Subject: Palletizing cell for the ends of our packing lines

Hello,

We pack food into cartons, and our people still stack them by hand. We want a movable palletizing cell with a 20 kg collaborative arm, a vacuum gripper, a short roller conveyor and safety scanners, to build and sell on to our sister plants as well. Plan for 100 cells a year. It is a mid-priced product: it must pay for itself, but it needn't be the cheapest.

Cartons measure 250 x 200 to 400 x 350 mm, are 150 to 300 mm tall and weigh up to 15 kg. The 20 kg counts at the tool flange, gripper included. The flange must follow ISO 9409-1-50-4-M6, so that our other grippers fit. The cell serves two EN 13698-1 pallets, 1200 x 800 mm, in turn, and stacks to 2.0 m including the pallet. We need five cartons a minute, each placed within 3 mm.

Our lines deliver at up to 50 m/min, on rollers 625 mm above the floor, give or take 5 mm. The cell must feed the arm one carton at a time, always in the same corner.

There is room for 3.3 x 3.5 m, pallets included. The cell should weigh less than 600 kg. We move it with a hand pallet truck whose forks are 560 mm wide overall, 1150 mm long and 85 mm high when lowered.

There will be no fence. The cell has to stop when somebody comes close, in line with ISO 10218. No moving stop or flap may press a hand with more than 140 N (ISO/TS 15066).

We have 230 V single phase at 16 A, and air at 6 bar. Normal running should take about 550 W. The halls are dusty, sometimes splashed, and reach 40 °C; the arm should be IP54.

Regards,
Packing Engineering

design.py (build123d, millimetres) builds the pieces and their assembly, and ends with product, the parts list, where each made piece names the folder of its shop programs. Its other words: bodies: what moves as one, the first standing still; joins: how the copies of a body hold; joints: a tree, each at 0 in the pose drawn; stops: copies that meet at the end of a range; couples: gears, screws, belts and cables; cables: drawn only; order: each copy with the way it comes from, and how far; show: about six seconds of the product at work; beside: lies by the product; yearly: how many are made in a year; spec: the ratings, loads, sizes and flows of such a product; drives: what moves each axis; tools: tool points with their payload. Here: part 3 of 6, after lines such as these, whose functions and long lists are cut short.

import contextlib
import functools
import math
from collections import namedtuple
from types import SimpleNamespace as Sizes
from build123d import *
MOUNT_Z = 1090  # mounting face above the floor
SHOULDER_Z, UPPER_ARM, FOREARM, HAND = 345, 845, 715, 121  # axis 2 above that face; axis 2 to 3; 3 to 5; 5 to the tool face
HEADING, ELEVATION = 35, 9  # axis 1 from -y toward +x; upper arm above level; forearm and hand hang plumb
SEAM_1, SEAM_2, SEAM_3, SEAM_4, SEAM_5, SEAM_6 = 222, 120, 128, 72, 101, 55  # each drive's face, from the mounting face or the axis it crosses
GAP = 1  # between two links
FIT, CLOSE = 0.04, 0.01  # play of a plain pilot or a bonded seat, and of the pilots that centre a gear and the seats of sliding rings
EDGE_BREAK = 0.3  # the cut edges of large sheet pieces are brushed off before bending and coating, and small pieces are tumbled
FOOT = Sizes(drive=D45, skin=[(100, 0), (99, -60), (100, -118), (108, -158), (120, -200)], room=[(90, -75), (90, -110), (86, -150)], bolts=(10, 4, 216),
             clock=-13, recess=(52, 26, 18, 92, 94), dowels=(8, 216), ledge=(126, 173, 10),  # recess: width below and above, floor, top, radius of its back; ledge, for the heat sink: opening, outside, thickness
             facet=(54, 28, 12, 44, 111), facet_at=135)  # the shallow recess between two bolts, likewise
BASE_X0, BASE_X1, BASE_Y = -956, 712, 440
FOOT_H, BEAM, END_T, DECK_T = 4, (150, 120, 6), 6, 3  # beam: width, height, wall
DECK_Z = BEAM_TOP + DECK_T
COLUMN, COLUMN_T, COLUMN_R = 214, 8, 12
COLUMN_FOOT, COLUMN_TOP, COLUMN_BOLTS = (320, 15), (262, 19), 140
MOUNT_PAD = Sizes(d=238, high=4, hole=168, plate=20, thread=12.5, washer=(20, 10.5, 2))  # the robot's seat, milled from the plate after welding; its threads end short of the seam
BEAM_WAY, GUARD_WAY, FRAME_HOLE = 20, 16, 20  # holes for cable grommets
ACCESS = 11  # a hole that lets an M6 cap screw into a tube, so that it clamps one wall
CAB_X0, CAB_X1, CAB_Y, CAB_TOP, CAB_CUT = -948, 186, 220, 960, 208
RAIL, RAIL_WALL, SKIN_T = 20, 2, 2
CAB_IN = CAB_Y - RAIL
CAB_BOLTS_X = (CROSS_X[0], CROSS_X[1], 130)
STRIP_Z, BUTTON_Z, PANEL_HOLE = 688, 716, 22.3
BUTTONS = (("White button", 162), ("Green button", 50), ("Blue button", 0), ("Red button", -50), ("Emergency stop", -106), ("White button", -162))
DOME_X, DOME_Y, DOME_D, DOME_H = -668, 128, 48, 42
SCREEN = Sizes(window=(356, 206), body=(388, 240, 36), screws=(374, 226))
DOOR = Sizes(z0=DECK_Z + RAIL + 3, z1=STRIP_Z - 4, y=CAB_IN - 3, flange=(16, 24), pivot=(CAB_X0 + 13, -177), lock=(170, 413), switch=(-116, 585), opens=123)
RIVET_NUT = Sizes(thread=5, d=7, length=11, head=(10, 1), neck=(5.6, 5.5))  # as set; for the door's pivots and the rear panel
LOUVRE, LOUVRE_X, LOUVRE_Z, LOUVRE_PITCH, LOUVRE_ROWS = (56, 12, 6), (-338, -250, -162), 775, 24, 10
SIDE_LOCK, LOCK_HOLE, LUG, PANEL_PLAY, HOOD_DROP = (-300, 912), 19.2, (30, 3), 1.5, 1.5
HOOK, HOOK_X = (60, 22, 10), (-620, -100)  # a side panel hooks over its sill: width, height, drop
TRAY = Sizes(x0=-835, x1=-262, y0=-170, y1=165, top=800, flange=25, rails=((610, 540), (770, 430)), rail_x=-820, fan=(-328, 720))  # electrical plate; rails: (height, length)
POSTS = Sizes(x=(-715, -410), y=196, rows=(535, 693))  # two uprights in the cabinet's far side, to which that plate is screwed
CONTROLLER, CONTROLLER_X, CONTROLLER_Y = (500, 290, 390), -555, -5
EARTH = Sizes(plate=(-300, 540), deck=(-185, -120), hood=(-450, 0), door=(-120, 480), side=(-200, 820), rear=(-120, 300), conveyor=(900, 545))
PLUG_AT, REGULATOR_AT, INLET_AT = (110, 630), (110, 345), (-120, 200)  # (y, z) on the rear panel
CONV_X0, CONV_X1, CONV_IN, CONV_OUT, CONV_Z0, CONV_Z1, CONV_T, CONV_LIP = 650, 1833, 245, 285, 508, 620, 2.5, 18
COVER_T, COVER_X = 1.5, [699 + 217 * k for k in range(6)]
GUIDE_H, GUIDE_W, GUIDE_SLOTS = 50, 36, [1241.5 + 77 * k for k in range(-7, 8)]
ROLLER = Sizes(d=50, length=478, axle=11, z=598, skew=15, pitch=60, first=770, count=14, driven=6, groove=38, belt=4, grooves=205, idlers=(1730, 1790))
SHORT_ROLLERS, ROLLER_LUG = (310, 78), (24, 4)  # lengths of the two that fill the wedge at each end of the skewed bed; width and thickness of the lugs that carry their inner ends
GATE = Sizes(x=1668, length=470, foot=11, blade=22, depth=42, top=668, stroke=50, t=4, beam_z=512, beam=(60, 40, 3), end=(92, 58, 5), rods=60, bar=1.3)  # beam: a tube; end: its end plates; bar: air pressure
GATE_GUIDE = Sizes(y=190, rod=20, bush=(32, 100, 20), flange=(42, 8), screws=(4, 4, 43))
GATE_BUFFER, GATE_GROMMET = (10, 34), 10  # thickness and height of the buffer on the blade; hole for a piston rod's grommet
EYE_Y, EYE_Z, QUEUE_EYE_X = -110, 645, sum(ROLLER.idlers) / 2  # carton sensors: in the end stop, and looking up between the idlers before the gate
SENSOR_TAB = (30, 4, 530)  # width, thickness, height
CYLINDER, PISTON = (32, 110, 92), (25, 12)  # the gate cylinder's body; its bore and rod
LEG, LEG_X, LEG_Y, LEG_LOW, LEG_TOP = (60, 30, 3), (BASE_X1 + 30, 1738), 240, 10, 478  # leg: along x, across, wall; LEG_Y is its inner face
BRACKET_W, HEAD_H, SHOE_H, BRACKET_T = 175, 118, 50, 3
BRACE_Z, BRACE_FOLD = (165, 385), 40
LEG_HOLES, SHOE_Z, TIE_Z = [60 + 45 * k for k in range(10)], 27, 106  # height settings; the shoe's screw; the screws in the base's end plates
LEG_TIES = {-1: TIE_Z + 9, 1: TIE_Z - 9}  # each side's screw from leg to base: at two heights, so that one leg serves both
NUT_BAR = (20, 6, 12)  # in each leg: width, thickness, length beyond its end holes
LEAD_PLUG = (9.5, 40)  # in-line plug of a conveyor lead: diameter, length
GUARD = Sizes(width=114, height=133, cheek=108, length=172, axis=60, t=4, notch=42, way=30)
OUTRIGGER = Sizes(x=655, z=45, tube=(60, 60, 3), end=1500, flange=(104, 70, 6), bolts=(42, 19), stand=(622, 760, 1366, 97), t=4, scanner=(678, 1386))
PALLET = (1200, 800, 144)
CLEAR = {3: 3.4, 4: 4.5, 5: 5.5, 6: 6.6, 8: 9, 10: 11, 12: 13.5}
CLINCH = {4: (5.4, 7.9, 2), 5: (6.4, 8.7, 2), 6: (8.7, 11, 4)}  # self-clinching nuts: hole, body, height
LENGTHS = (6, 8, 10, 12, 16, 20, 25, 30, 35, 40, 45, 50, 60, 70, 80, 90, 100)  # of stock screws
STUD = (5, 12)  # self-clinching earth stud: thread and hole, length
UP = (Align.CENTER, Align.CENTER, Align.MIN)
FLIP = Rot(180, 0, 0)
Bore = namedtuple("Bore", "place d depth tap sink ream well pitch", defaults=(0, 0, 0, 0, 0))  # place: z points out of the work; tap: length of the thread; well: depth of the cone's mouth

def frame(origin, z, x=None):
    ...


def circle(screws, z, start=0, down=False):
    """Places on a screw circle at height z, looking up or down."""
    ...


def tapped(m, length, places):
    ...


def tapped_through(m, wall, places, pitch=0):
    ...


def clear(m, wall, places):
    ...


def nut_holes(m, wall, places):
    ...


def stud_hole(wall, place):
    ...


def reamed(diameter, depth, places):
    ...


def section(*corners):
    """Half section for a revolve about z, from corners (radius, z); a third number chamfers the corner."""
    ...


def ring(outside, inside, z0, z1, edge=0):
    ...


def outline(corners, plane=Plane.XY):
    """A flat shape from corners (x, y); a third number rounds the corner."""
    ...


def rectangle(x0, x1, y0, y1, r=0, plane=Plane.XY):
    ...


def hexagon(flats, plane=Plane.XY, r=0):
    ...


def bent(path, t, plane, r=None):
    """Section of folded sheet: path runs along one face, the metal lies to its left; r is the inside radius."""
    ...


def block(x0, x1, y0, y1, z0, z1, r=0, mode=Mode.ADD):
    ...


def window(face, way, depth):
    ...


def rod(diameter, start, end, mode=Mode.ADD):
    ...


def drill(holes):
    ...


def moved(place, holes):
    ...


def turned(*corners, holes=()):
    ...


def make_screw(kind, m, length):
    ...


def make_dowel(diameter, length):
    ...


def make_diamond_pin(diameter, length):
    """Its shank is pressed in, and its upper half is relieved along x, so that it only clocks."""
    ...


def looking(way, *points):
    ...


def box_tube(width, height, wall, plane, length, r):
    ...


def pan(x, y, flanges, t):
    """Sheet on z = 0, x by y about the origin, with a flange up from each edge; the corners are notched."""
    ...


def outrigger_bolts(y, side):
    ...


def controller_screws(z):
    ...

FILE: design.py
def column_top_holes():
    t, turn = COLUMN_TOP[1], Rot(0, 0, FOOT.clock - 90)
    return moved(turn, tapped(FOOT.bolts[0], MOUNT_PAD.thread, circle(FOOT.bolts, t)) + reamed(FOOT.dowels[0], 10, circle((0, 2, FOOT.dowels[1]), t, 45)))


def make_column_top(machined=True):
    size, t = COLUMN_TOP
    with BuildPart() as plate:
        block(-size / 2, size / 2, -size / 2, size / 2, 0, t - MOUNT_PAD.high if machined else MOUNT_PAD.plate, 20)
        if machined:
            chamfer(edges().filter_by(Plane.XY), EDGE_BREAK)
        rod(MOUNT_PAD.d, (0, 0, 0), (0, 0, t))
        rod(MOUNT_PAD.hole, (0, 0, 0), (0, 0, MOUNT_PAD.plate), Mode.SUBTRACT)
        if machined:
            drill(column_top_holes())
    return plate.part


# ================================================================ cabinet
def frame_corners(inset):
    """The side's outline (x, z), clockwise from the lower front corner."""
    slant = inset * math.tan(math.radians(22.5))
    return [(CAB_X0 + inset, DECK_Z + inset), (CAB_X0 + inset, CAB_TOP - CAB_CUT - slant), (CAB_X0 + CAB_CUT + slant, CAB_TOP - inset), (CAB_X1 - inset, CAB_TOP - inset), (CAB_X1 - inset, DECK_Z + inset)]


RAIL_NAMES, MITRES = ("Front post", "Slope rail", "Top rail", "Rear post", "Side sill"), (45, 22.5, 22.5, 45, 45)
REAR_SCREWS_Z = (200, 550, 900)


def rail_line(k):
    corners = frame_corners(RAIL / 2)
    a, b = (Vector(x, 0, z) for x, z in (corners[k], corners[(k + 1) % 5]))
    return a, (b - a).normalized(), (b - a).length


def rail_holes(k):
    start = rail_line(k)[0]
    if RAIL_NAMES[k] == "Rear post":
        return [Bore(Pos(start.Z - z, 0, RAIL / 2), RIVET_NUT.d, RAIL_WALL) for z in REAR_SCREWS_Z]
    bolts = [Pos(start.X - x, 0, RAIL / 2) for x in CAB_BOLTS_X if RAIL_NAMES[k] == "Side sill"]
    return clear(6, RAIL_WALL, bolts) + [Bore(FLIP * p, ACCESS, RAIL_WALL) for p in bolts]


def make_rail(k):
    """One side of the frame, along x; z points out of the cabinet."""
    length, first, last = rail_line(k)[2], *(math.tan(math.radians(MITRES[j % 5])) * RAIL for j in (k, k + 1))
    with BuildPart() as rail:
        box_tube(RAIL, RAIL, RAIL_WALL, Plane.YZ.offset(-RAIL), length + 2 * RAIL, RAIL_WALL + 0.5)
        extrude(outline([(first, -RAIL), (length - last, -RAIL), (length + last, RAIL), (-first, RAIL)], Plane.XZ), RAIL, both=True, mode=Mode.INTERSECT)
        if rail_holes(k):
            drill(rail_holes(k))
    return rail.part


def front_sill_holes():
    return [Bore(Pos(DOOR.pivot[0] - CAB_X0 - RAIL / 2, DOOR.pivot[1], RAIL / 2), RIVET_NUT.d, RAIL_WALL)]


def make_front_sill():
    with BuildPart() as sill:
        box_tube(RAIL, RAIL, RAIL_WALL, Plane((0, -CAB_IN, 0), x_dir=(1, 0, 0), z_dir=(0, 1, 0)), 2 * CAB_IN, RAIL_WALL + 0.5)
        drill(front_sill_holes())
    return sill.part


POST_Z = (DECK_Z + RAIL, CAB_TOP - RAIL)


def plate_screws(y, along=POSTS.x):
    return looking((0, -1, 0), *((x, y, z) for x in along for z in POSTS.rows))


def plate_post_holes():
    return [Bore(p, RIVET_NUT.d, RAIL_WALL) for p in plate_screws(-RAIL / 2, [0])]


def make_plate_post():
    with BuildPart() as post:
        box_tube(RAIL, RAIL, RAIL_WALL, Plane.XY.offset(POST_Z[0]), POST_Z[1] - POST_Z[0], RAIL_WALL + 0.5)
        drill(plate_post_holes())
    return post.part


def make_lug():
    with BuildPart() as lug:
        Box(LUG[0], LUG[0], LUG[1], align=UP)
    return lug.part


HOOD_Z, HOOD_X = CAB_TOP - HOOD_DROP, CAB_X0 + HOOD_DROP
SLOPE = frame(sum((Vector(x, 0, z) for x, z in frame_corners(HOOD_DROP)[1:3]), Vector()) / 2, (-1, 0, 1), (0, -1, 0))


def screen_screws(z):
    return [Pos(i * SCREEN.screws[0] / 2, j * SCREEN.screws[1] / 2, z) for i in (-1, 1) for j in (-1, 1)]


def button_places():
    return looking((-1, 0, 0), *((HOOD_X, y, BUTTON_Z) for _, y in BUTTONS))


def dome_places():
    return looking((0, 0, 1), (DOME_X, -DOME_Y, HOOD_Z), (DOME_X, DOME_Y, HOOD_Z))


def column_cutout():
    block(-COLUMN / 2 - 2, COLUMN / 2 + 2, -COLUMN / 2 - 2, COLUMN / 2 + 2, HOOD_Z - 5, HOOD_Z + 1, COLUMN_R + COLUMN_T + 2, Mode.SUBTRACT)


def door_pivots():
    return [Pos(*DOOR.pivot, DECK_Z + RAIL), Pos(*DOOR.pivot, STRIP_Z) * FLIP]


HOOD_STUD = frame((*EARTH.hood, HOOD_Z - SKIN_T), (0, 0, -1), (0, 1, 0))


def make_hood():
    _, knee, brow, *_ = frame_corners(HOOD_DROP)
    with BuildPart() as hood:
        extrude(bent([(-0.5, HOOD_Z), brow, knee, (HOOD_X, STRIP_Z), (HOOD_X + DOOR.flange[1], STRIP_Z)], SKIN_T, Plane.XZ), CAB_IN, both=True)
        column_cutout()
        window(rectangle(-SCREEN.window[0] / 2, SCREEN.window[0] / 2, -SCREEN.window[1] / 2, SCREEN.window[1] / 2, 3, Plane(SLOPE)), Plane(SLOPE).z_dir, SKIN_T + 1)
        drill([Bore(p, PANEL_HOLE, SKIN_T) for p in button_places() + dome_places()] + moved(SLOPE, clear(4, SKIN_T, screen_screws(0)))
              + [Bore(door_pivots()[1], RIVET_NUT.d, SKIN_T)] + stud_hole(SKIN_T, HOOD_STUD))
    return hood.part


REAR_X = CAB_X1 + RIVET_NUT.head[1] + SKIN_T


def rear_place(y, z):
    return frame((REAR_X, y, z), (1, 0, 0), (0, 0, 1))


def rear_screws():
    return [rear_place(s * (CAB_Y - RAIL / 2), z) for z in REAR_SCREWS_Z for s in (-1, 1)]


def plug_screws(z):
    return [Pos(dx, 0, z) for dx in (-55, 55)]


def regulator_screws(z):
    return [Pos(45, dy, z) for dy in (-30, 30)]


def rear_nuts():
    return [rear_place(*PLUG_AT) * p for p in plug_screws(0)] + [rear_place(*REGULATOR_AT) * p for p in regulator_screws(0)]


REAR_STUD = rear_place(*EARTH.rear) * Pos(0, 0, -SKIN_T) * FLIP

def make_rear_panel():
    with BuildPart() as panel:
        extrude(bent([(REAR_X, DECK_Z), (REAR_X, HOOD_Z), (0.5, HOOD_Z)], SKIN_T, Plane.XZ), CAB_IN - 0.5, both=True)
        block(REAR_X - SKIN_T, REAR_X, -CAB_Y, CAB_Y, DECK_Z, HOOD_Z - 4 * SKIN_T)
        column_cutout()
        window(rectangle(-36, 36, -17, 17, 3, Plane(rear_place(*PLUG_AT))), (1, 0, 0), SKIN_T + 1)
        drill(clear(5, SKIN_T, rear_screws()) + nut_holes(4, SKIN_T, rear_nuts()) + stud_hole(SKIN_T, REAR_STUD)
              + [Bore(rear_place(*INLET_AT), PANEL_HOLE, SKIN_T), Bore(rear_place(*REGULATOR_AT) * Pos(15, 0, 0), 12, SKIN_T)])
    return panel.part


def louvre_hood(x, y):
    """A louvre's outside, its sheared lip broken."""
    hood = louvre(x, y, SKIN_T)
    return hood.chamfer(EDGE_BREAK, None, hood.faces().sort_by(Axis.Y)[0].edges().sort_by(Axis.Z)[1:])


def louvre_places(side):
    """Middles of the louvres on the flat panel, whose x is the cell's x on the near side and -x on the far one."""
    return [(-side * x, LOUVRE_Z - LOUVRE_PITCH * row) for x in LOUVRE_X for row in range(LOUVRE_ROWS)]


def louvre(x, y, z):
    length, width, high = LOUVRE
    base = [Vector(x + i * length / 2, y + j * width / 2, z) for i, j in ((-1, -1), (1, -1), (1, 1), (-1, 1))]
    left, right = (Vector(x + i * (length / 2 - high), y - width / 2, z + high) for i in (-1, 1))
    faces = (base, [base[0], base[1], right, left], [base[1], base[2], right], [base[2], base[3], left, right], [base[3], base[0], left])
    return Solid(Shell([Face(Wire.make_polygon(f)) for f in faces])).fix()


def make_side_panel(side):
    """Flat, its outside up; the louvres open downward."""
    with BuildPart() as panel:
        extrude(outline([(-side * x, z) for x, z in frame_corners(RAIL + PANEL_PLAY)]), SKIN_T, dir=(0, 0, 1))
        chamfer(edges().filter_by(Plane.XY), EDGE_BREAK)
        add([louvre_hood(x, y) for x, y in louvre_places(side)])
        add([louvre(x, y, 0) for x, y in louvre_places(side)], mode=Mode.SUBTRACT)
        drill([Bore(Pos(-side * SIDE_LOCK[0], SIDE_LOCK[1], SKIN_T), LOCK_HOLE, SKIN_T)] + stud_hole(SKIN_T, Pos(-side * EARTH.side[0], EARTH.side[1], SKIN_T)))
    return panel.part


def make_panel_hook():
    """y = 0 lies on the panel's inside, z = 0 on the sill."""
    (width, high, drop), back = HOOK, SKIN_T - RAIL - 0.5
    with BuildPart() as hook:
        extrude(bent([(back, -drop), (back, 0), (0, 0), (0, high)], SKIN_T, Plane.YZ), width / 2, both=True)
    return hook.part


DOOR_MIDDLE = (DOOR.z0 + DOOR.z1) / 2
DOOR_AT = frame((CAB_X0, 0, DOOR_MIDDLE), (1, 0, 0), (0, 1, 0))
DOOR_STUD = Pos(EARTH.door[0], EARTH.door[1] - DOOR_MIDDLE, SKIN_T) * Rot(0, 0, 90)


def make_door():
    """Its face lies on z = 0; x is the cell's y."""
    half, deep = (DOOR.z1 - DOOR.z0) / 2, DOOR.pivot[0] - CAB_X0
    with BuildPart() as door:
        pan(2 * DOOR.y, 2 * half, DOOR.flange, SKIN_T)
        drill([Bore(Pos(y, z - DOOR_MIDDLE, SKIN_T), size, SKIN_T) for (y, z), size in ((DOOR.lock, LOCK_HOLE), (DOOR.switch, PANEL_HOLE))]
              + [Bore(frame((DOOR.pivot[1], s * half, deep), (0, s, 0)), 6.3, SKIN_T) for s in (-1, 1)] + stud_hole(SKIN_T, DOOR_STUD))
    return door.part


PLATE_STUD = frame((EARTH.plate[0], TRAY.y1, EARTH.plate[1]), (0, -1, 0), (-1, 0, 0))


def din_screws(y):
    return looking((0, -1, 0), *((TRAY.rail_x + dx, y, z) for z, length in TRAY.rails for dx in (8, length - 8)))


def fan_screws(y):
    return looking((0, 1, 0), *((TRAY.fan[0] + i * 52.5, y, TRAY.fan[1] + j * 52.5) for i in (-1, 1) for j in (-1, 1)))


def plate_nuts():
    return din_screws(TRAY.y1) + fan_screws(TRAY.y1 + SKIN_T)


def make_electrical_plate():
    """Its foot lies under the controller; its sides and top are folded back, and four screws tie it to the cabinet's posts."""
    back, edge, notch = TRAY.y1 + SKIN_T, TRAY.y1 + TRAY.flange, 2 * SKIN_T + 1
    with BuildPart() as plate:
        extrude(bent([(TRAY.y0, DECK_Z), (back, DECK_Z), (back, TRAY.top - SKIN_T), (edge, TRAY.top - SKIN_T)], SKIN_T, Plane.YZ.offset(TRAY.x0 + notch)), TRAY.x1 - TRAY.x0 - 2 * notch, dir=(1, 0, 0))
        extrude(bent([(TRAY.x0, edge), (TRAY.x0, TRAY.y1), (TRAY.x1, TRAY.y1), (TRAY.x1, edge)], SKIN_T, Plane.XY.offset(DECK_Z + 4 * notch)), TRAY.top - DECK_Z - 5 * notch, dir=(0, 0, 1))
        drill(clear(5, SKIN_T, controller_screws(DECK_Z + SKIN_T) + plate_screws(TRAY.y1)) + nut_holes(4, SKIN_T, plate_nuts()) + stud_hole(SKIN_T, PLATE_STUD)
              + [Bore(frame((TRAY.fan[0], back, TRAY.fan[1]), (0, 1, 0)), 114, SKIN_T)])
    return plate.part


# ---------------------------------------------------------------- bought for the cabinet; a panel's face is z = 0 and z points out
def make_controller():
    (length, width, height), middle, z = CONTROLLER, CONTROLLER_X, DECK_Z + SKIN_T
    with BuildPart() as case:
        block(middle - length / 2, middle + length / 2, CONTROLLER_Y - width / 2, CONTROLLER_Y + width / 2, z, z + height, 8)
        block(middle - length / 2 - 25, middle + length / 2 + 25, CONTROLLER_Y - 135, CONTROLLER_Y + 135, z, z + 3)
        for y in (-90, -30, 30):  # sockets for the arm, mains and signals
            rod(28, (middle + length / 2, y, z + 170), (middle + length / 2 + 12, y, z + 170))
        drill(clear(5, 3, controller_screws(z + 3)))
    return case.part


def make_din_rail(length):
    """EN 60715 top hat rail 35 x 7.5, along x; z points away from the plate."""
    with BuildPart() as rail:
        extrude(outline([(-13.5, 0), (13.5, 0), (13.5, 6.5), (17.5, 6.5), (17.5, 7.5), (12.5, 7.5), (12.5, 1), (-12.5, 1), (-12.5, 7.5), (-17.5, 7.5), (-17.5, 6.5), (-13.5, 6.5)], Plane.YZ),
                length, dir=(1, 0, 0))
        drill(clear(4, 1, [Pos(x, 0, 1) for x in (8, length - 8)]))
    return rail.part


def make_rail_device(width, height, depth):
    """Snaps onto the EN 60715 rail."""
    with BuildPart() as device:
        block(0, width, -height / 2, height / 2, 4.5, 0.7 * depth)
        block(0, width, -height / 4, height / 4, 0.7 * depth, depth)
        window(outline([(-17.6, 4), (17.6, 4), (17, 6.4), (17.6, 6.4), (17.6, 7.5), (-17.6, 7.5), (-17.6, 6.4), (-17, 6.4)], Plane.YZ), (1, 0, 0), width + 1)
    return device.part


def make_fan():
    with BuildPart() as fan:
        block(-60, 60, -60, 60, 0, 25, 6)
        revolve(ring(114, 44, 3, 25), Axis.Z, mode=Mode.SUBTRACT)
        for k in range(4):
            add(Solid.revolve(ring(114, 44, 0, 3), 80, Axis.Z).rotate(Axis.Z, 90 * k + 5), mode=Mode.SUBTRACT)
        with Locations((0, 0, 14)), PolarLocations(38, 7):
            Box(35, 22, 1.5, rotation=(35, 0, 0))
        drill(clear(4, 25, [Pos(i * 52.5, j * 52.5, 25) for i in (-1, 1) for j in (-1, 1)]))
    return fan.part


def screen_holes():
    return [Bore(p, 4, 8, 8) for p in screen_screws(-SKIN_T)]


def make_screen_case():
    length, width, depth = SCREEN.body
    with BuildPart() as case:
        block(-length / 2, length / 2, -width / 2, width / 2, -SKIN_T - 10, -SKIN_T, 4)
        block(20 - length / 2, length / 2 - 20, 30 - width / 2, width / 2 - 30, -SKIN_T - depth, -SKIN_T - 10, 4)
        drill(screen_holes())
    return case.part


def make_screen_glass():
    with BuildPart() as glass:
        block(0.5 - SCREEN.window[0] / 2, SCREEN.window[0] / 2 - 0.5, 0.5 - SCREEN.window[1] / 2, SCREEN.window[1] / 2 - 0.5, -SKIN_T, 0.5, 3)
    return glass.part


def make_button():
    return turned((0, -32), (11, -32), (11, 0), (13, 0), (13, 2, 0.8), (9.5, 2), (9.5, 2.6, 0.3), (0, 2.6))


def make_stop_button():
    return turned((0, -32), (11, -32), (11, 0), (13, 0), (13, 2), (8, 2), (8, 14), (16, 16), (16, 26, 2), (0, 26))


def make_dome():
    with BuildPart() as lamp:
        Cylinder(DOME_D / 2, DOME_H, align=UP)
        fillet(lamp.edges().sort_by(Axis.Z)[-1], DOME_D / 2 - 3)
        rod(22, (0, 0, -20), (0, 0, 0))
    return lamp.part


def make_ring_nut(thread):
    with BuildPart() as nut:
        extrude(hexagon(thread + 4), 4, dir=(0, 0, 1))
        rod(thread, (0, 0, 0), (0, 0, 4), Mode.SUBTRACT)
    return nut.part


def make_isolator_handle():
    with BuildPart() as handle:
        block(-32.5, 32.5, -32.5, 32.5, 0, 6, 4)
        rod(54, (0, 0, 6), (0, 0, 28))
        block(-6, 6, -32, 22, 28, 42, 4)
        rod(22, (0, 0, -12), (0, 0, 0))
    return handle.part


def make_isolator():
    with BuildPart() as switch:
        block(-24, 24, -26, 26, 0, 56, 4)
        rod(22, (0, 0, 0), (0, 0, 12), Mode.SUBTRACT)
    return switch.part


LOCK_GRIP = RAIL + 0.6


def make_lock_housing():
    return turned((6.05, -18), (9.5, -18), (9.5, 0), (12.5, 0), (12.5, 3, 1), (7.55, 3), (7.55, 0), (6.05, 0))


def make_lock_plug():
    with BuildPart() as plug:
        revolve(section((0, 3), (7.5, 3), (7.5, 0.05), (6, 0.05), (6, -18.05), (7.5, -18.05), (7.5, -LOCK_GRIP), (2.5, -LOCK_GRIP), (2.5, -10), (0, -10)), Axis.Z)
        block(-4, 4, -0.8, 0.8, -3, 3, mode=Mode.SUBTRACT)
    return plug.part


def make_lock_tongue():
    with BuildPart() as tongue:
        block(-9, 42, -9, 9, -LOCK_GRIP - 2.5, -LOCK_GRIP, 5)
        drill(clear(5, 2.5, [Pos(0, 0, -LOCK_GRIP)]))
    return tongue.part


def make_rivet_nut():
    """z = 0 is the top of its head."""
    n, (head, t), (bore, depth) = RIVET_NUT, RIVET_NUT.head, RIVET_NUT.neck
    return turned((bore / 2, 0), (head / 2, 0, 0.3), (head / 2, -t), (n.d / 2, -t), (n.d / 2, -n.length, 0.5), (n.thread / 2, -n.length), (n.thread / 2, -depth), (bore / 2, -depth))


def make_clinch_nut(m):
    shank, body, height = CLINCH[m]
    return turned((m / 2, -0.9), (shank / 2, -0.9), (shank / 2, 0), (body / 2, 0), (body / 2, height), (m / 2, height))


def make_stud():
    m, length = STUD
    return turned((0, 0), (m / 2, 0), (m / 2, length, 0.6), (0, length))


def make_lock_nut():
    with BuildPart() as nut:
        extrude(hexagon(8), 4.7, dir=(0, 0, 1))
        revolve(section((0, 4.7), (3.75, 4.7), (3.2, 6.2), (0, 6.2)), Axis.Z)
        rod(STUD[0], (0, 0, 0), (0, 0, 6.2), Mode.SUBTRACT)
    return nut.part


PALM_T, TERMINAL_END = 1.7, (15.75, 0, 2.4)


def make_ring_terminal():
    with BuildPart() as terminal:
        block(-4.25, 9.5, -4.25, 4.25, 0, PALM_T, 4.2)
        rod(4.8, (8.75, 0, TERMINAL_END[2] + 0.05), Vector(TERMINAL_END) + (0, 0, 0.05))
        rod(5.3, (0, 0, 0), (0, 0, PALM_T), Mode.SUBTRACT)
    return terminal.part


def make_pivot_screw(length=6, head=10):
    """z = 0 is its shoulder."""
    with BuildPart() as pin:
        revolve(section((0, -12), (2.5, -12), (2.5, 0), (3, 0), (3, length), (head / 2, length), (head / 2, length + 3.5, 0.4), (0, length + 3.5)), Axis.Z)
        extrude(hexagon(3, Plane.XY.offset(length + 3.5)), 2.5, dir=(0, 0, -1), mode=Mode.SUBTRACT)
    return pin.part


def make_conveyor_socket():
    with BuildPart() as socket:
        block(-62, 62, -22, 22, 0, 4, 4)
        block(-46, 46, -21, 21, 4, 28, 5)
        block(-34, 34, -15, 15, -16, 0, 3)
        for s in (-1, 1):  # its two locking levers
            extrude(outline([(s * 18, 20), (s * 44, 20), (s * 60, 40), (s * 52, 44), (s * 40, 36), (s * 22, 44)], Plane.XZ.offset(-24)), 3, dir=(0, -1, 0))
            extrude(outline([(s * 18, 20), (s * 44, 20), (s * 60, 40), (s * 52, 44), (s * 40, 36), (s * 22, 44)], Plane.XZ.offset(24)), 3, dir=(0, 1, 0))
        drill(clear(4, 4, plug_screws(4)))
    return socket.part


def make_regulator():
    """x points up."""
    with BuildPart() as unit:
        block(-5, 55, -38, 38, 0, 3, 3)
        block(-30, 36, -22, 22, 3, 48, 4)
        rod(30, (36, 0, 27), (72, 0, 27))
        rod(34, (-66, 0, 27), (-30, 0, 27))
        rod(12, (-78, 0, 27), (-66, 0, 27))
        rod(26, (15, 0, 48), (15, 0, 54))
        rod(14, (15, -36, 27), (15, 36, 27))
        drill(clear(4, 3, regulator_screws(3)))
    return unit.part


def make_gland():
    return turned((5, -12), (11, -12), (11, 0), (14, 0), (14, 5), (12, 5), (12, 18, 3), (5, 18))


def make_grommet(hole, wall, lining):
    """z = 0 is the wall's near face."""
    r = hole / 2
    bore, lip = r - lining, r + lining + 0.5
    return turned((bore, 1.5, 0.5), (lip, 1.5, 0.8), (lip, 0), (r, 0), (r, -wall), (lip, -wall), (lip, -wall - 1.5, 0.8), (bore, -wall - 1.5, 0.5))


def make_edge_strip(width, length, r, wall):
    """Lines an opening; z = 0 is the wall's near face."""
    def round_opening(grow, z0, z1, mode=Mode.ADD):
        block(-width / 2 - grow, width / 2 + grow, -length / 2 - grow, length / 2 + grow, z0, z1, r + grow, mode)

    with BuildPart() as strip:
        round_opening(0, -wall, 0)
        round_opening(3, 0, 1.5)
        round_opening(3, -wall - 1.5, -wall)
        round_opening(-1.5, -wall - 1.5, 1.5, Mode.SUBTRACT)
    return strip.part


def make_machine_foot():
    return turned((0, -FOOT_H), (35, -FOOT_H), (35, 0), (5, 0), (5, 14, 1), (0, 14))


def make_pallet_sensor():
    return turned((0, -40), (9, -40), (9, 0), (12, 0), (12, 4, 0.5), (0, 4))


# ================================================================ conveyor; x and z as in the cell
SKEW = math.radians(ROLLER.skew)
ROLLER_X = [ROLLER.first + ROLLER.pitch * k for k in range(ROLLER.count)]
LEG_MIDDLE = LEG_Y + LEG[1] / 2
FRAME_WAY = (860, 540)  # hole for the motor roller's cable
EYES = [frame((CONV_X0 + CONV_T, EYE_Y, EYE_Z), (1, 0, 0)), Pos(QUEUE_EYE_X, EYE_Y, SENSOR_TAB[2] + SENSOR_TAB[1])]
ROLLER_WAY = Vector(-math.sin(SKEW), math.cos(SKEW), 0)
# Short rollers: the side frame that each starts from, the x at which its axis crosses the middle, its length
SHORTS = [(side, x + side * ROLLER.pitch * (k + 1), length) for side, x in ((-1, ROLLER_X[0]), (1, ROLLER_X[-1])) for k, length in enumerate(SHORT_ROLLERS)]
AXLE_SHOULDER = (CONV_IN - 0.1 - 8 * math.sin(SKEW)) / math.cos(SKEW)
LUG_GAP = 2.5  # from a short roller's end to its lug


def short_place(side, x, inward):
    """On a short roller's axis, so far in from its outer end; z points at its side frame, x away from the full rollers."""
    way = ROLLER_WAY * side
    return frame(Vector(x, 0, ROLLER.z) + way * (ROLLER.length / 2 - inward), way, way.cross(Vector(0, 0, 1)))


def lug_place(side, x, length):
    return short_place(side, x, length + LUG_GAP + ROLLER_LUG[1])


def sided(face, side):
    return face if side > 0 else face.mirror(Plane.XZ)


def cover_screws(y, side):
    return looking((0, side, 0), *((x, side * y, z) for x in COVER_X for z in (CONV_Z0 + 11.5, CONV_Z1 - 11.5)))


def guide_screws(z, side):
    return looking((0, 0, 1), *((x, side * (CONV_IN + 21), z) for x in GUIDE_SLOTS[1::4]))


def head_screws(x, z, side):
    return looking((0, 0, -1), *((x + dx, side * (LEG_MIDDLE + 10), z) for dx in (-68, 68)))


def end_stop_screws(y, side):
    return looking((0, side, 0), *((CONV_X0 + 18, side * y, z) for z in (545, 575)))


def gate_beam_screws(y, side):
    return looking((0, side, 0), *((GATE.x + dx, side * y, z) for dx in (-38, 38) for z in (534, 560)))


def frame_way():
    return frame((FRAME_WAY[0], CONV_IN, FRAME_WAY[1]), (0, -1, 0))


FRAME_STUD = frame((EARTH.conveyor[0], CONV_IN, EARTH.conveyor[1]), (0, -1, 0), (-1, 0, 0))


def side_frame_nuts(side):
    return {4: cover_screws(CONV_OUT, side), 5: guide_screws(CONV_Z1, side), 6: [p for x in LEG_X for p in head_screws(x, CONV_Z0, side)]}


def make_side_frame(side):
    a, b, web = CONV_IN, CONV_OUT, CONV_IN + CONV_T / 2
    path = [(b, CONV_Z1 - CONV_LIP), (b, CONV_Z1), (a, CONV_Z1), (a, CONV_Z0), (b, CONV_Z0), (b, CONV_Z0 + CONV_LIP)]
    slots = [(x - side * web * math.tan(SKEW), 7.1) for x in ROLLER_X + [x for s, x, _ in SHORTS if s == side]] + [(x, 9) for x in ROLLER.idlers]
    with BuildPart() as channel:
        extrude(sided(bent(path, CONV_T, Plane.YZ.offset(CONV_X0)), side), CONV_X1 - CONV_X0, dir=(1, 0, 0))
        extrude([rectangle(x - half, x + half, ROLLER.z - ROLLER.axle / 2, ROLLER.z + ROLLER.axle / 2 + 0.2, 1, Plane.XZ.offset(-side * web)) for x, half in slots],
                CONV_T, dir=(0, 1, 0), both=True, mode=Mode.SUBTRACT)
        drill([h for m, places in side_frame_nuts(side).items() for h in nut_holes(m, CONV_T, places)]
              + clear(5, CONV_T, end_stop_screws(a + CONV_T, side) + gate_beam_screws(a + CONV_T, side))
              + [Bore(frame_way(), FRAME_HOLE, CONV_T), *stud_hole(CONV_T, FRAME_STUD)] * (side > 0))
    return channel.part


def make_frame_cover():
    with BuildPart() as cover:
        block(CONV_X0, CONV_X1, CONV_Z0, CONV_Z1, 0, COVER_T, 2)
        drill(clear(4, COVER_T, [Pos(p.position.X, p.position.Z, COVER_T) for p in cover_screws(0, 1)]))
    return cover.part


def make_guide(side):
    """The skewed rollers press the cartons against the near one, whose top is slotted."""
    a, b, top = CONV_IN, CONV_IN + GUIDE_W, CONV_Z1 + GUIDE_H
    with BuildPart() as guide:
        extrude(sided(bent([(b, top), (a, top), (a, CONV_Z1), (b, CONV_Z1)], CONV_T, Plane.YZ.offset(CONV_X0)), side), CONV_X1 - CONV_X0, dir=(1, 0, 0))
        for x in GUIDE_SLOTS if side < 0 else ():
            block(x - 8, x + 8, -a - 27, 1 - a, top - 10, top + 1, mode=Mode.SUBTRACT)
        drill(clear(5, CONV_T, guide_screws(CONV_Z1 + CONV_T, side)))
    return guide.part


def end_stop_nuts():
    return end_stop_screws(CONV_IN, 1) + end_stop_screws(CONV_IN, -1)


def make_end_stop():
    x, y = CONV_X0, CONV_IN
    with BuildPart() as stop:
        extrude(bent([(x + 28, y), (x, y), (x, -y), (x + 28, -y)], CONV_T, Plane.XY.offset(CONV_Z0)), CONV_Z1 + GUIDE_H - 5 - CONV_Z0, dir=(0, 0, 1))
        drill(nut_holes(5, CONV_T, end_stop_nuts()) + [Bore(EYES[0], 12.2, CONV_T)])
    return stop.part


def axle_hole(t):
    block(-6.6, 6.6, -ROLLER.axle / 2 - 0.2, ROLLER.axle / 2, 0, t, 1, Mode.SUBTRACT)


def make_stop_lug():
    """In its roller's frame, where y points down; it is welded to the end stop's face."""
    half, t = ROLLER_LUG[0] / 2, ROLLER_LUG[1]
    reach = (lug_place(*SHORTS[0]).position.X - CONV_X0 - CONV_T) / math.cos(SKEW)
    with BuildPart() as lug:
        extrude(outline([(-half, -half, 3), (reach, -half), (reach, 3 * half), (-half, half, 3)]), t, dir=(0, 0, 1))
        axle_hole(t)
    return lug.part


def make_gate_lug():
    """Likewise; it stands on the gate beam, clear of the lowered gate."""
    half, t, foot = ROLLER_LUG[0] / 2, ROLLER_LUG[1], ROLLER.z - GATE.beam_z - GATE.beam[1]
    with BuildPart() as lug:
        extrude(outline([(-half, -half, 3), (half, -half, 3), (half, half), (42, foot - 8), (42, foot), (16, foot), (-half, half, 3)]), t, dir=(0, 0, 1))
        axle_hole(t)
    return lug.part


def cylinder_screws(z):
    return looking((0, 0, 1), *((GATE.x, s * 47, z) for s in (-1, 1)))


def rod_places(z):
    return looking((0, 0, 1), *((GATE.x, s * GATE.rods / 2, z) for s in (-1, 1)))


GATE_BEAM_Y, GATE_BEAM_TOP = CONV_IN - GATE.end[2], GATE.beam_z + GATE.beam[1]


def guide_places(z):
    return [Pos(GATE.x, s * GATE_GUIDE.y, z) for s in (-1, 1)]


def bush_screws(z):
    return circle(GATE_GUIDE.screws, z, 45)


def gate_beam_holes():
    (_, high, wall), z = GATE.beam, GATE.beam_z
    under = [p * FLIP for p in cylinder_screws(z)]
    return (clear(5, wall, under) + [Bore(p, ACCESS, wall) for p in cylinder_screws(z + high)]
            + [Bore(p, PISTON[1] + 4, wall) for p in rod_places(z + high) + [p * FLIP for p in rod_places(z)]]
            + [Bore(p, GATE_GUIDE.bush[0], wall) for p in guide_places(z + high) + [p * FLIP for p in guide_places(z)]]
            + tapped_through(GATE_GUIDE.screws[0], wall, [p * q for p in guide_places(z + high) for q in bush_screws(0)]))


def make_gate_beam():
    """A closed tube, since the cartons twist it."""
    width, high, wall = GATE.beam
    with BuildPart() as beam:
        box_tube(width, high, wall, Plane((GATE.x, -GATE_BEAM_Y, GATE.beam_z + high / 2), x_dir=(1, 0, 0), z_dir=(0, 1, 0)), 2 * GATE_BEAM_Y, 2 * wall)
        drill(gate_beam_holes())
    return beam.part


def gate_beam_end_holes():
    return tapped_through(5, GATE.end[2], gate_beam_screws(CONV_IN, 1))


def make_gate_beam_end():
    width, high, t = GATE.end
    with BuildPart() as plate:
        extrude(rectangle(GATE.x - width / 2, GATE.x + width / 2, GATE.beam_z, GATE.beam_z + high, 3, Plane.XZ.offset(-GATE_BEAM_Y)), t, dir=(0, 1, 0))
        drill(gate_beam_end_holes())
    return plate.part


def make_sensor_tab():
    width, t, z = SENSOR_TAB
    root, tip = GATE.x + GATE.beam[0] / 2, QUEUE_EYE_X + width / 2
    with BuildPart() as tab:
        extrude(outline([(root, EYE_Y - width / 2), (tip, EYE_Y - width / 2, 8), (tip, EYE_Y + width / 2, 8), (root, EYE_Y + width / 2)], Plane.XY.offset(z)), t, dir=(0, 0, 1))
        drill([Bore(EYES[1], 12.2, t)])
    return tab.part


GATE_LOW = GATE.top - GATE.depth


def make_gate():
    a, b = GATE.x - GATE.foot, GATE.x + GATE.blade
    with BuildPart() as gate:
        extrude(bent([(a, GATE_LOW), (b, GATE_LOW), (b, GATE.top)], GATE.t, Plane.XZ), GATE.length / 2, both=True)
        drill([Bore(p, GATE_GROMMET, GATE.t) for p in rod_places(GATE_LOW + GATE.t)] + clear(8, GATE.t, guide_places(GATE_LOW + GATE.t)))
    return gate.part


def make_gate_buffer():
    (t, high), face = GATE_BUFFER, GATE.x + GATE.blade
    with BuildPart() as buffer:
        block(face, face + t, -GATE.length / 2, GATE.length / 2, GATE.top - high, GATE.top)
    return buffer.part


def make_guide_bush():
    """Its flange lies on z = 0, and its body in both walls of the beam."""
    (outside, length, top), (width, t) = GATE_GUIDE.bush, GATE_GUIDE.flange
    with BuildPart() as bush:
        revolve(ring(outside - FIT, GATE_GUIDE.rod + 0.08, top - length, top, 0.6), Axis.Z)
        block(-width / 2, width / 2, -width / 2, width / 2, 0, t, 5)
        rod(GATE_GUIDE.rod + 0.08, (0, 0, 0), (0, 0, t), Mode.SUBTRACT)
        drill(clear(GATE_GUIDE.screws[0], t, bush_screws(t)))
    return bush.part


GUIDE_ROD_L = GATE_LOW - GATE_BEAM_TOP - GATE_GUIDE.bush[2] + GATE_GUIDE.bush[1]


def guide_rod_holes():
    return tapped(8, 20, [Pos()])


def make_guide_rod():
    r = GATE_GUIDE.rod / 2
    return turned((0, -GUIDE_ROD_L), (r, -GUIDE_ROD_L, 1), (r, 0, 0.5), (0, 0), holes=guide_rod_holes())


PISTON_Z, PISTON_ROD_TOP = GATE.beam_z - 32, GATE_LOW - 1.25  # the grommet's lips are pinched a little


def cylinder_holes():
    return [Bore(p, 5, 12, 12) for p in cylinder_screws(GATE.beam_z)]


def make_gate_cylinder():
    width, length, height = CYLINDER
    with BuildPart() as body:
        block(GATE.x - width / 2, GATE.x + width / 2, -length / 2, length / 2, GATE.beam_z - height, GATE.beam_z, 3)
        for p in rod_places(0):
            rod(PISTON[0] + 0.1, p.position + (0, 0, PISTON_Z - GATE.stroke), p.position + (0, 0, PISTON_Z + 12), Mode.SUBTRACT)
            rod(PISTON[1] + 0.1, p.position + (0, 0, PISTON_Z), p.position + (0, 0, GATE.beam_z), Mode.SUBTRACT)
        drill(cylinder_holes())
    return body.part


def gate_rod_holes():
    return [Bore(Pos(0, 0, PISTON_ROD_TOP), 5, 14, 14)]


def make_gate_rod():
    piston, r = (size / 2 for size in PISTON)
    return turned((0, PISTON_Z), (piston, PISTON_Z), (piston, PISTON_Z + 12), (r, PISTON_Z + 12), (r, PISTON_ROD_TOP, 0.5), (0, PISTON_ROD_TOP), holes=gate_rod_holes())


GROOVE_STEP, BELT_CENTRES = ROLLER.pitch * math.sin(SKEW), ROLLER.pitch * math.cos(SKEW)


def make_roller(grooved=True):
    """Along z; the bearings are in its end caps."""
    r, half, root = ROLLER.d / 2, ROLLER.length / 2, ROLLER.groove / 2
    grooves = [c for z in (ROLLER.grooves, ROLLER.grooves + GROOVE_STEP) for c in ((r, z - 4), (root, z - 2.2), (root, z + 2.2), (r, z + 4))] if grooved else []
    return turned((8.04, -half), (r, -half, 1.5), *grooves, (r, half, 1.5), (8.04, half), (8.04, half - 14), (root - 2, half - 14), (root - 2, 195), (r - 1.5, 190), (r - 1.5, 14 - half), (8.04, 14 - half))


def make_axle(skewed=True):
    shoulder = AXLE_SHOULDER if skewed else CONV_IN - 0.1
    with BuildPart() as axle:
        extrude(hexagon(ROLLER.axle), shoulder + 9, both=True)
        rod(16, (0, 0, -shoulder), (0, 0, shoulder))
        for s in (-1, 1):
            rod(20, (0, 0, s * (ROLLER.length / 2 + 0.1)), (0, 0, s * (ROLLER.length / 2 + 2)))
    return axle.part


def make_short_roller(length):
    """z = 0 is its outer end."""
    r = ROLLER.d / 2
    return turned((8.04, -length), (r, -length, 1.5), (r, 0, 1.5), (8.04, 0), (8.04, -14), (r - 1.5, -14), (r - 1.5, 14 - length), (8.04, 14 - length))


def make_short_axle(length):
    outer, inner = AXLE_SHOULDER - ROLLER.length / 2, 0.1 - length - LUG_GAP
    with BuildPart() as axle:
        extrude(hexagon(ROLLER.axle, Plane.XY.offset(inner - 6)), outer + 9 - inner + 6, dir=(0, 0, 1))
        rod(16, (0, 0, inner), (0, 0, outer))
        rod(20, (0, 0, 0.1), (0, 0, 2))
        rod(20, (0, 0, -length - 0.1), (0, 0, -length - 2))
    return axle.part


def make_belt():
    r = (ROLLER.groove + ROLLER.belt) / 2
    with BuildPart() as belt:
        path = rectangle(-r, BELT_CENTRES + r, -r, r, r).outer_wire()
        add(Solid.sweep(Face(Wire.make_circle(ROLLER.belt / 2, Plane(path @ 0, z_dir=path % 0))), path))
    return belt.part


# Leg, head and shoe share one frame: the leg's axis on the floor, y pointing out of the conveyor.
SHOE_NUT = frame((0, LEG[1] / 2, SHOE_Z), (0, 1, 0))


def leg_holes():
    ties = [Bore(frame((s * way * LEG[0] / 2, 0, z), (s * way, 0, 0)), size, LEG[2]) for s, z in LEG_TIES.items() for way, size in ((1, ACCESS), (-1, CLEAR[6]))]
    return clear(6, LEG[2], looking((0, -1, 0), *((0, -LEG[1] / 2, z) for z in LEG_HOLES))) + nut_holes(6, LEG[2], [SHOE_NUT]) + ties


def make_leg():
    with BuildPart() as leg:
        box_tube(*LEG, Plane.XY.offset(LEG_LOW), LEG_TOP - LEG_LOW, 2 * LEG[2])
        drill(leg_holes())
    return leg.part


def make_leg_head():
    y, low, half = -LEG[1] / 2 - BRACKET_T, CONV_Z0 - HEAD_H, BRACKET_W / 2
    with BuildPart() as head:
        extrude(bent([(25, CONV_Z0), (y, CONV_Z0), (y, low)], BRACKET_T, Plane.YZ), half, both=True)
        for s in (-1, 1):
            window(outline([(s * LEG[0] / 2, low), (s * half, low), (s * half, LEG_TOP)], Plane.XZ), (0, 1, 0), 30)
        drill(clear(6, BRACKET_T, looking((0, -1, 0), *((0, y, z) for z in LEG_HOLES[-2:])) + [Pos(0, -LEG_MIDDLE, 0) * p for p in head_screws(0, CONV_Z0 - BRACKET_T, 1)]))
    return head.part


def make_leg_shoe():
    y, half = LEG[1] / 2 + BRACKET_T, BRACKET_W / 2
    with BuildPart() as shoe:
        extrude(bent([(-25, 0), (y, 0), (y, SHOE_H)], BRACKET_T, Plane.YZ), half, both=True)
        for s in (-1, 1):
            window(outline([(s * LEG[0] / 2, SHOE_H), (s * half, SHOE_H), (s * half, 16)], Plane.XZ), (0, 1, 0), 30)
        drill(clear(6, BRACKET_T, looking((0, 1, 0), (0, y, SHOE_Z))) + clear(10, BRACKET_T, [Pos(s * 65, -8, BRACKET_T) for s in (-1, 1)]))
    return shoe.part


BRACE_MIDDLE, BRACE_SCREWS_Z = sum(BRACE_Z) / 2, (LEG_HOLES[3], LEG_HOLES[6])


NUT_BAR_Y, NUT_BAR_Z = LEG[2] - LEG[1] / 2, (BRACE_SCREWS_Z[0] - NUT_BAR[2], LEG_HOLES[-1] + NUT_BAR[2])


def nut_bar_holes():
    return tapped_through(6, NUT_BAR[1], looking((0, -1, 0), *((0, NUT_BAR_Y, z) for z in (*BRACE_SCREWS_Z, *LEG_HOLES[-2:]))))


def make_nut_bar():
    with BuildPart() as bar:
        block(-NUT_BAR[0] / 2, NUT_BAR[0] / 2, NUT_BAR_Y, NUT_BAR_Y + NUT_BAR[1], *NUT_BAR_Z)
        drill(nut_bar_holes())
    return bar.part


def make_leg_brace():
    with BuildPart() as brace:
        pan(2 * LEG_Y, BRACE_Z[1] - BRACE_Z[0], (BRACE_FOLD, BRACE_FOLD), SKIN_T)
        drill(clear(6, SKIN_T, [frame((s * LEG_Y, z - BRACE_MIDDLE, 22), (s, 0, 0)) for s in (-1, 1) for z in BRACE_SCREWS_Z]))
    return brace.part


def make_carton_sensor():
    return turned((0, -26), (6, -26), (6, 0), (8, 0), (8, 1), (0, 1))


def coupling(k):
    """Where the conveyor's lead or hose k parts, between the base and the far leg; neighbours part at two heights."""
    return Pos(BASE_X1 + 4, 230 - 7 * k, 412 + 50 * (k % 2))


def make_lead_plug():
    r, half = LEAD_PLUG[0] / 2, LEAD_PLUG[1] / 2
    return turned((0, -half), (r, -half, 1), (r, -0.5), (r - 0.7, -0.5), (r - 0.7, 0.5), (r, 0.5), (r, half, 1), (0, half))


# ================================================================ scanners; a guard's x points along the scanner's axis, z = 0 is its underside
def scanner_screws(y):
    return [frame((96, s * y, GUARD.axis + dz), (0, s, 0)) for s in (-1, 1) for dz in (-44, 6)]


def guard_back_screws(x):
    return looking((1, 0, 0), *((x, y, TIE_Z - 6) for y in (-30, 30)))


def guard_floor_screws(z):
    return looking((0, 0, 1), (25, 0, z), (90, 0, z))


def guard_way():
    return frame((GUARD.t, 0, 65), (1, 0, 0))


def make_scanner_guard():
    g, half = GUARD, GUARD.width / 2
    with BuildPart() as guard:
        extrude(bent([(g.cheek, half), (0, half), (0, -half), (g.cheek, -half)], g.t, Plane.XY), g.height, dir=(0, 0, 1))
        window(outline([(-1, -1), (g.notch, -1), (g.notch, g.notch, 26), (14, g.notch), (-1, g.notch)], Plane.XZ), (0, 1, 0), g.width)
        window(outline([(g.cheek - 22, g.height), (g.cheek, g.height), (g.cheek, g.height - 18)], Plane.XZ), (0, 1, 0), g.width)
        drill(clear(5, g.t, scanner_screws(half)) + clear(6, g.t, guard_back_screws(g.t)) + [Bore(guard_way(), GUARD_WAY, g.t)])
    return guard.part


def make_scanner_hood():
    g, r = GUARD, GUARD.width / 2 - GUARD.t
    with BuildPart() as hood:
        extrude(bent([(g.cheek, 0), (g.length, 0), (g.length, 16)], g.t, Plane.XZ), 32, both=True)
        block(0, g.cheek, -r, r, 0, g.t)
        extrude(outline([(-32, 16), (32, 16), (r, 32), (r, g.axis + r, r), (-r, g.axis + r, r), (-r, 32)], Plane.YZ.offset(g.length - g.t)), g.t, dir=(1, 0, 0))
        drill(clear(5, g.t, guard_floor_screws(g.t)) + [Bore(Pos(g.way, s * (OUTRIGGER.scanner[0] - OUTRIGGER.x), g.t), GUARD_WAY + 8, g.t) for s in (-1, 1)])
    return hood.part


def scanner_holes():
    return [Bore(p, 5, 10, 10) for p in scanner_screws(GUARD.width / 2 - GUARD.t)]


def make_scanner_body():
    g, half = GUARD, GUARD.width / 2 - GUARD.t
    with BuildPart() as body:
        extrude(outline([(-half, 9, 4), (half, 9, 4), (half, g.height + 3, 48), (-half, g.height + 3, 48)], Plane.YZ.offset(46)), g.cheek + 6 - 46, dir=(1, 0, 0))
        drill(scanner_holes())
    return body.part


def make_scanner_plug():
    half = GUARD.width / 2 - GUARD.t - 1
    with BuildPart() as plug:
        extrude(outline([(-half, 12, 4), (half, 12, 4), (half, GUARD.height - 3, 30), (-half, GUARD.height - 3, 30)], Plane.YZ.offset(14)), 32, dir=(1, 0, 0))
    return plug.part

def make_scanner_head():
    x = GUARD.cheek + 6
    with BuildPart() as head:
        revolve(section((0, x), (48, x), (39, x + 18), (43, x + 42), (46, x + 42), (46, x + 50, 1.5), (0, x + 50)).moved(frame((0, 0, GUARD.axis), (1, 0, 0))), Axis((0, 0, GUARD.axis), (1, 0, 0)))
    return head.part


OUTRIGGER_Y0 = BASE_Y + OUTRIGGER.flange[-1]
OUTRIGGER_L = OUTRIGGER.end - OUTRIGGER.t - OUTRIGGER_Y0


def scanner_way(side, z):
    """Where a side scanner's cable rises through outrigger and stand."""
    return Pos(OUTRIGGER.x, side * (OUTRIGGER.scanner[1] + GUARD.way), z)


def outrigger_holes():
    return [Bore(Pos(-OUTRIGGER.x, -OUTRIGGER_Y0, 0) * scanner_way(1, OUTRIGGER.tube[1] / 2), GUARD_WAY, OUTRIGGER.tube[2])]


def make_outrigger():
    with BuildPart() as arm:
        box_tube(*OUTRIGGER.tube, Plane((0, 0, 0), x_dir=(1, 0, 0), z_dir=(0, 1, 0)), OUTRIGGER_L, 2 * OUTRIGGER.tube[2])
        drill(outrigger_holes())
    return arm.part


def make_outrigger_flange():
    """x and y are the cell's x and z, from the outrigger's middle; it serves both sides."""
    width, height, t = OUTRIGGER.flange
    with BuildPart() as flange:
        block(-width / 2, width / 2, -height / 2, height / 2, 0, t, 4)
        drill(clear(6, t, [Pos(p.position.X - OUTRIGGER.x, p.position.Z - OUTRIGGER.z, t) for p in outrigger_bolts(0, 1)]) + [Bore(Pos(0, 0, t), BEAM_WAY + 8, t)])
    return flange.part


def guard_place(side):
    return frame((OUTRIGGER.scanner[0], side * OUTRIGGER.scanner[1], OUTRIGGER.stand[3]), (0, 0, 1), (0, side, 0)) if side else frame((BASE_X0, 0, 6), (0, 0, 1), (-1, 0, 0))


def scanner_stand_nuts(side):
    return [guard_place(side) * p for p in guard_floor_screws(0)]


def make_scanner_stand(side):
    (x0, x1, y0, top), y1 = OUTRIGGER.stand, OUTRIGGER.end
    with BuildPart() as stand:
        extrude(sided(bent([(y1, 0), (y1, top), (y0, top), (y0, OUTRIGGER.z + OUTRIGGER.tube[1] / 2)], OUTRIGGER.t, Plane.YZ.offset(x0)), side), x1 - x0, dir=(1, 0, 0))
        window(outline([(x0 + 74, 0), (x1, 0), (x1, 64)], Plane.XZ.offset(-side * y1)), (0, 1, 0), 10)
        drill(nut_holes(5, OUTRIGGER.t, scanner_stand_nuts(side)) + [Bore(scanner_way(side, top), GUARD_WAY, OUTRIGGER.t)])
    return stand.part


# ================================================================ what the cell works on
def make_pallet():
    """EN 13698-1 pallet."""
    length, width, height = PALLET
    with BuildPart() as pallet:
        for y, board in ((-width / 2 + 50, 100), (0, 145), (width / 2 - 50, 100)):
            block(-length / 2, length / 2, y - board / 2, y + board / 2, 0, 22)
            for x in (-length / 2 + 72.5, 0, length / 2 - 72.5):
                block(x - 72.5, x + 72.5, y - board / 2, y + board / 2, 22, 100)
        for x in (-length / 2 + 72.5, 0, length / 2 - 72.5):
            block(x - 72.5, x + 72.5, -width / 2, width / 2, 100, 122)
        for y, board in ((-327.5, 145), (-163.75, 100), (0, 145), (163.75, 100), (327.5, 145)):
            block(-length / 2, length / 2, y - board / 2, y + board / 2, 122, height)
    return pallet.part


def make_carton(size):
    with BuildPart() as carton:
        Box(*size, align=UP)
    return carton.part


# ================================================================ where the axes lie
PLUMB = Vector(0, 0, -1)
AHEAD = Vector(math.sin(math.radians(HEADING)), -math.cos(math.radians(HEADING)), 0)
SIDE = PLUMB.cross(AHEAD)
ALONG = AHEAD * math.cos(math.radians(ELEVATION)) - PLUMB * math.sin(math.radians(ELEVATION))
AXIS_2 = Vector(0, 0, MOUNT_Z + SHOULDER_Z)
AXIS_3 = AXIS_2 + ALONG * UPPER_ARM
AXIS_5 = AXIS_3 + PLUMB * FOREARM
# Each drive's frame: on the housing's face, z toward its output, x toward the housing's boss.
F1 = Pos(0, 0, MOUNT_Z + SEAM_1) * Rot(0, 0, FOOT.clock - 90)
F2 = frame(AXIS_2 + SIDE * SEAM_2, -SIDE, ALONG)
F3 = frame(AXIS_3 + SIDE * SEAM_3, -SIDE, -ALONG)
F4 = frame(AXIS_3 + PLUMB * SEAM_4, PLUMB, SIDE)
F5 = frame(AXIS_5 + SIDE * SEAM_5, -SIDE, -PLUMB)
F6 = frame(AXIS_5 + PLUMB * SEAM_6, PLUMB, SIDE)
SHOULDER_AT = frame((0, 0, MOUNT_Z + SEAM_1 + GAP), (0, 0, 1), SIDE)
FOREARM_AT = frame(AXIS_3 + PLUMB * (SEAM_4 + GAP), (0, 0, 1), SIDE)


# ================================================================ the parts list, and how copies are placed in the order of assembly
PIECES, MAKERS, PLACES, BODIES = {}, {}, {}, {"frame": []}
JOINS, JOINTS, STOPS, COUPLES, DRIVES, ORDER = [], [], [], [], [], []
BENCHES = [ORDER]
STEEL, SHEET, ALLOY, ALU, CASTING = "mild steel S235", "steel DC01", "alloy steel 42CrMo4", "aluminium 6061-T6", "aluminium A356"
BLUE, GREY, BLACK, YELLOW, SILVER = "#3d5270 paint", "#8d8d8f paint", "#161616 paint", "#e3d45a paint", "#b9b9bc paint"
X, Y, Z = Vector(1, 0, 0), Vector(0, 1, 0), Vector(0, 0, 1)


def made(name, material, finish, maker, *sizes, **more):
    PIECES[name] = {"folder": name.lower().replace(" ", "_"), "material": material, "finish": finish, **more}
    MAKERS[name] = functools.partial(maker, *sizes)
    return name


def bought(name, sold_as, material, finish, grams, maker, *sizes, **more):
    PIECES[name] = {"bought": sold_as, "material": material, "finish": finish, "grams": grams, **more}
    MAKERS[name] = functools.partial(maker, *sizes)
    return name


def standard(name, sold_as, maker, *sizes, **more):
    PIECES[name] = {"bought": sold_as, **more}
    MAKERS[name] = functools.partial(maker, *sizes)
    return name


def copies(name):
    shape = MAKERS[name]()
    return [place * shape for place in PLACES[name]]


def numbers(vector):
    return [round(c, 5) for c in vector]


def facing(place):
    return Plane(place).z_dir


def at(name, places, body="frame"):
    """Places one copy or several, and gives their names."""
    places = places if isinstance(places, list) else [places]
    known = PLACES.setdefault(name, [])
    names = [f"{name}-{len(known) + k + 1}" for k in range(len(places))]
    known += places
    BODIES.setdefault(body, []).extend(names)
    return names


def step(names, way=None, travel=0, then=None, **more):
    """`then` is a second straight move, further out."""
    moves = {"path": [numbers(Vector(way) * travel), numbers(then)]} if then else {"from": numbers(way), "travel": travel} if travel else {}
    BENCHES[-1].append({"put": names, **moves, **more})


def join(names, others, kind):
    JOINS.extend([name, other, kind] for name in names for other in others)


def put(name, places, travel=0, way=1, body="frame", then=None, **joins):
    """Copies come from the side that `way` points to, or that their own z points to (1) or away from (-1); a keyword names a join and the copies that it goes to."""
    places = places if isinstance(places, list) else [places]
    names, steps = at(name, places, body), {}
    for copy, place in zip(names, places):
        steps.setdefault(tuple(numbers(way if isinstance(way, Vector) else facing(place) * way)), []).append(copy)
    for direction, together in steps.items():
        step(together, direction, travel, then)
    for kind, others in joins.items():
        join(names, others, kind)
    return names


@contextlib.contextmanager
def aside(name, way=None, travel=0, **more):
    """What is put meanwhile is built on the bench, and then goes in as one."""
    BENCHES.append([])
    yield
    ORDER.append({"group": name, "steps": BENCHES.pop()})
    step(["@" + name], way, travel, **more)


def screws(m, longest, places, body="frame", kind="ISO4762", then=None, travel=0):
    """The longest stock screw that is no longer than `longest`."""
    length = max(n for n in LENGTHS if n <= longest)
    head = {"ISO4762": "Cap", "ISO7380": "Button", "ISO10642": "Countersunk"}[kind]
    return put(standard(f"{head} screw M{m}x{length}", f"{kind} M{m}x{length}" + " 12.9" * (kind == "ISO4762"), make_screw, kind, m, length), places, travel or length + 3, body=body, then=then)


def button_screws(m, longest, places, body="frame"):
    return screws(m, longest, places, body, "ISO7380")


def dowels(diameter, length, depth, places, into, body="frame"):
    name = standard(f"Dowel {diameter}x{length}", f"ISO2338 {diameter}x{length}", make_dowel, diameter, length)
    return put(name, [p * Pos(0, 0, -depth) for p in places], length + 3, body=body, press=into)


def link_pin(n, place, into, body):
    """Clocks a link on its spigot. It is relieved toward the axis, so that only the spigot centres."""
    diameter, depth = n.dowel, n.dowel + 2
    length = diameter + depth
    name = bought(f"Diamond pin {diameter}x{length}", f"diamond locating pin {diameter} x {length}", "steel", "steel", round(diameter ** 2 * length / 210, 1), make_diamond_pin, diameter, length)
    return put(name, place * Pos(0, 0, -depth), length + 3, body=body, press=into)
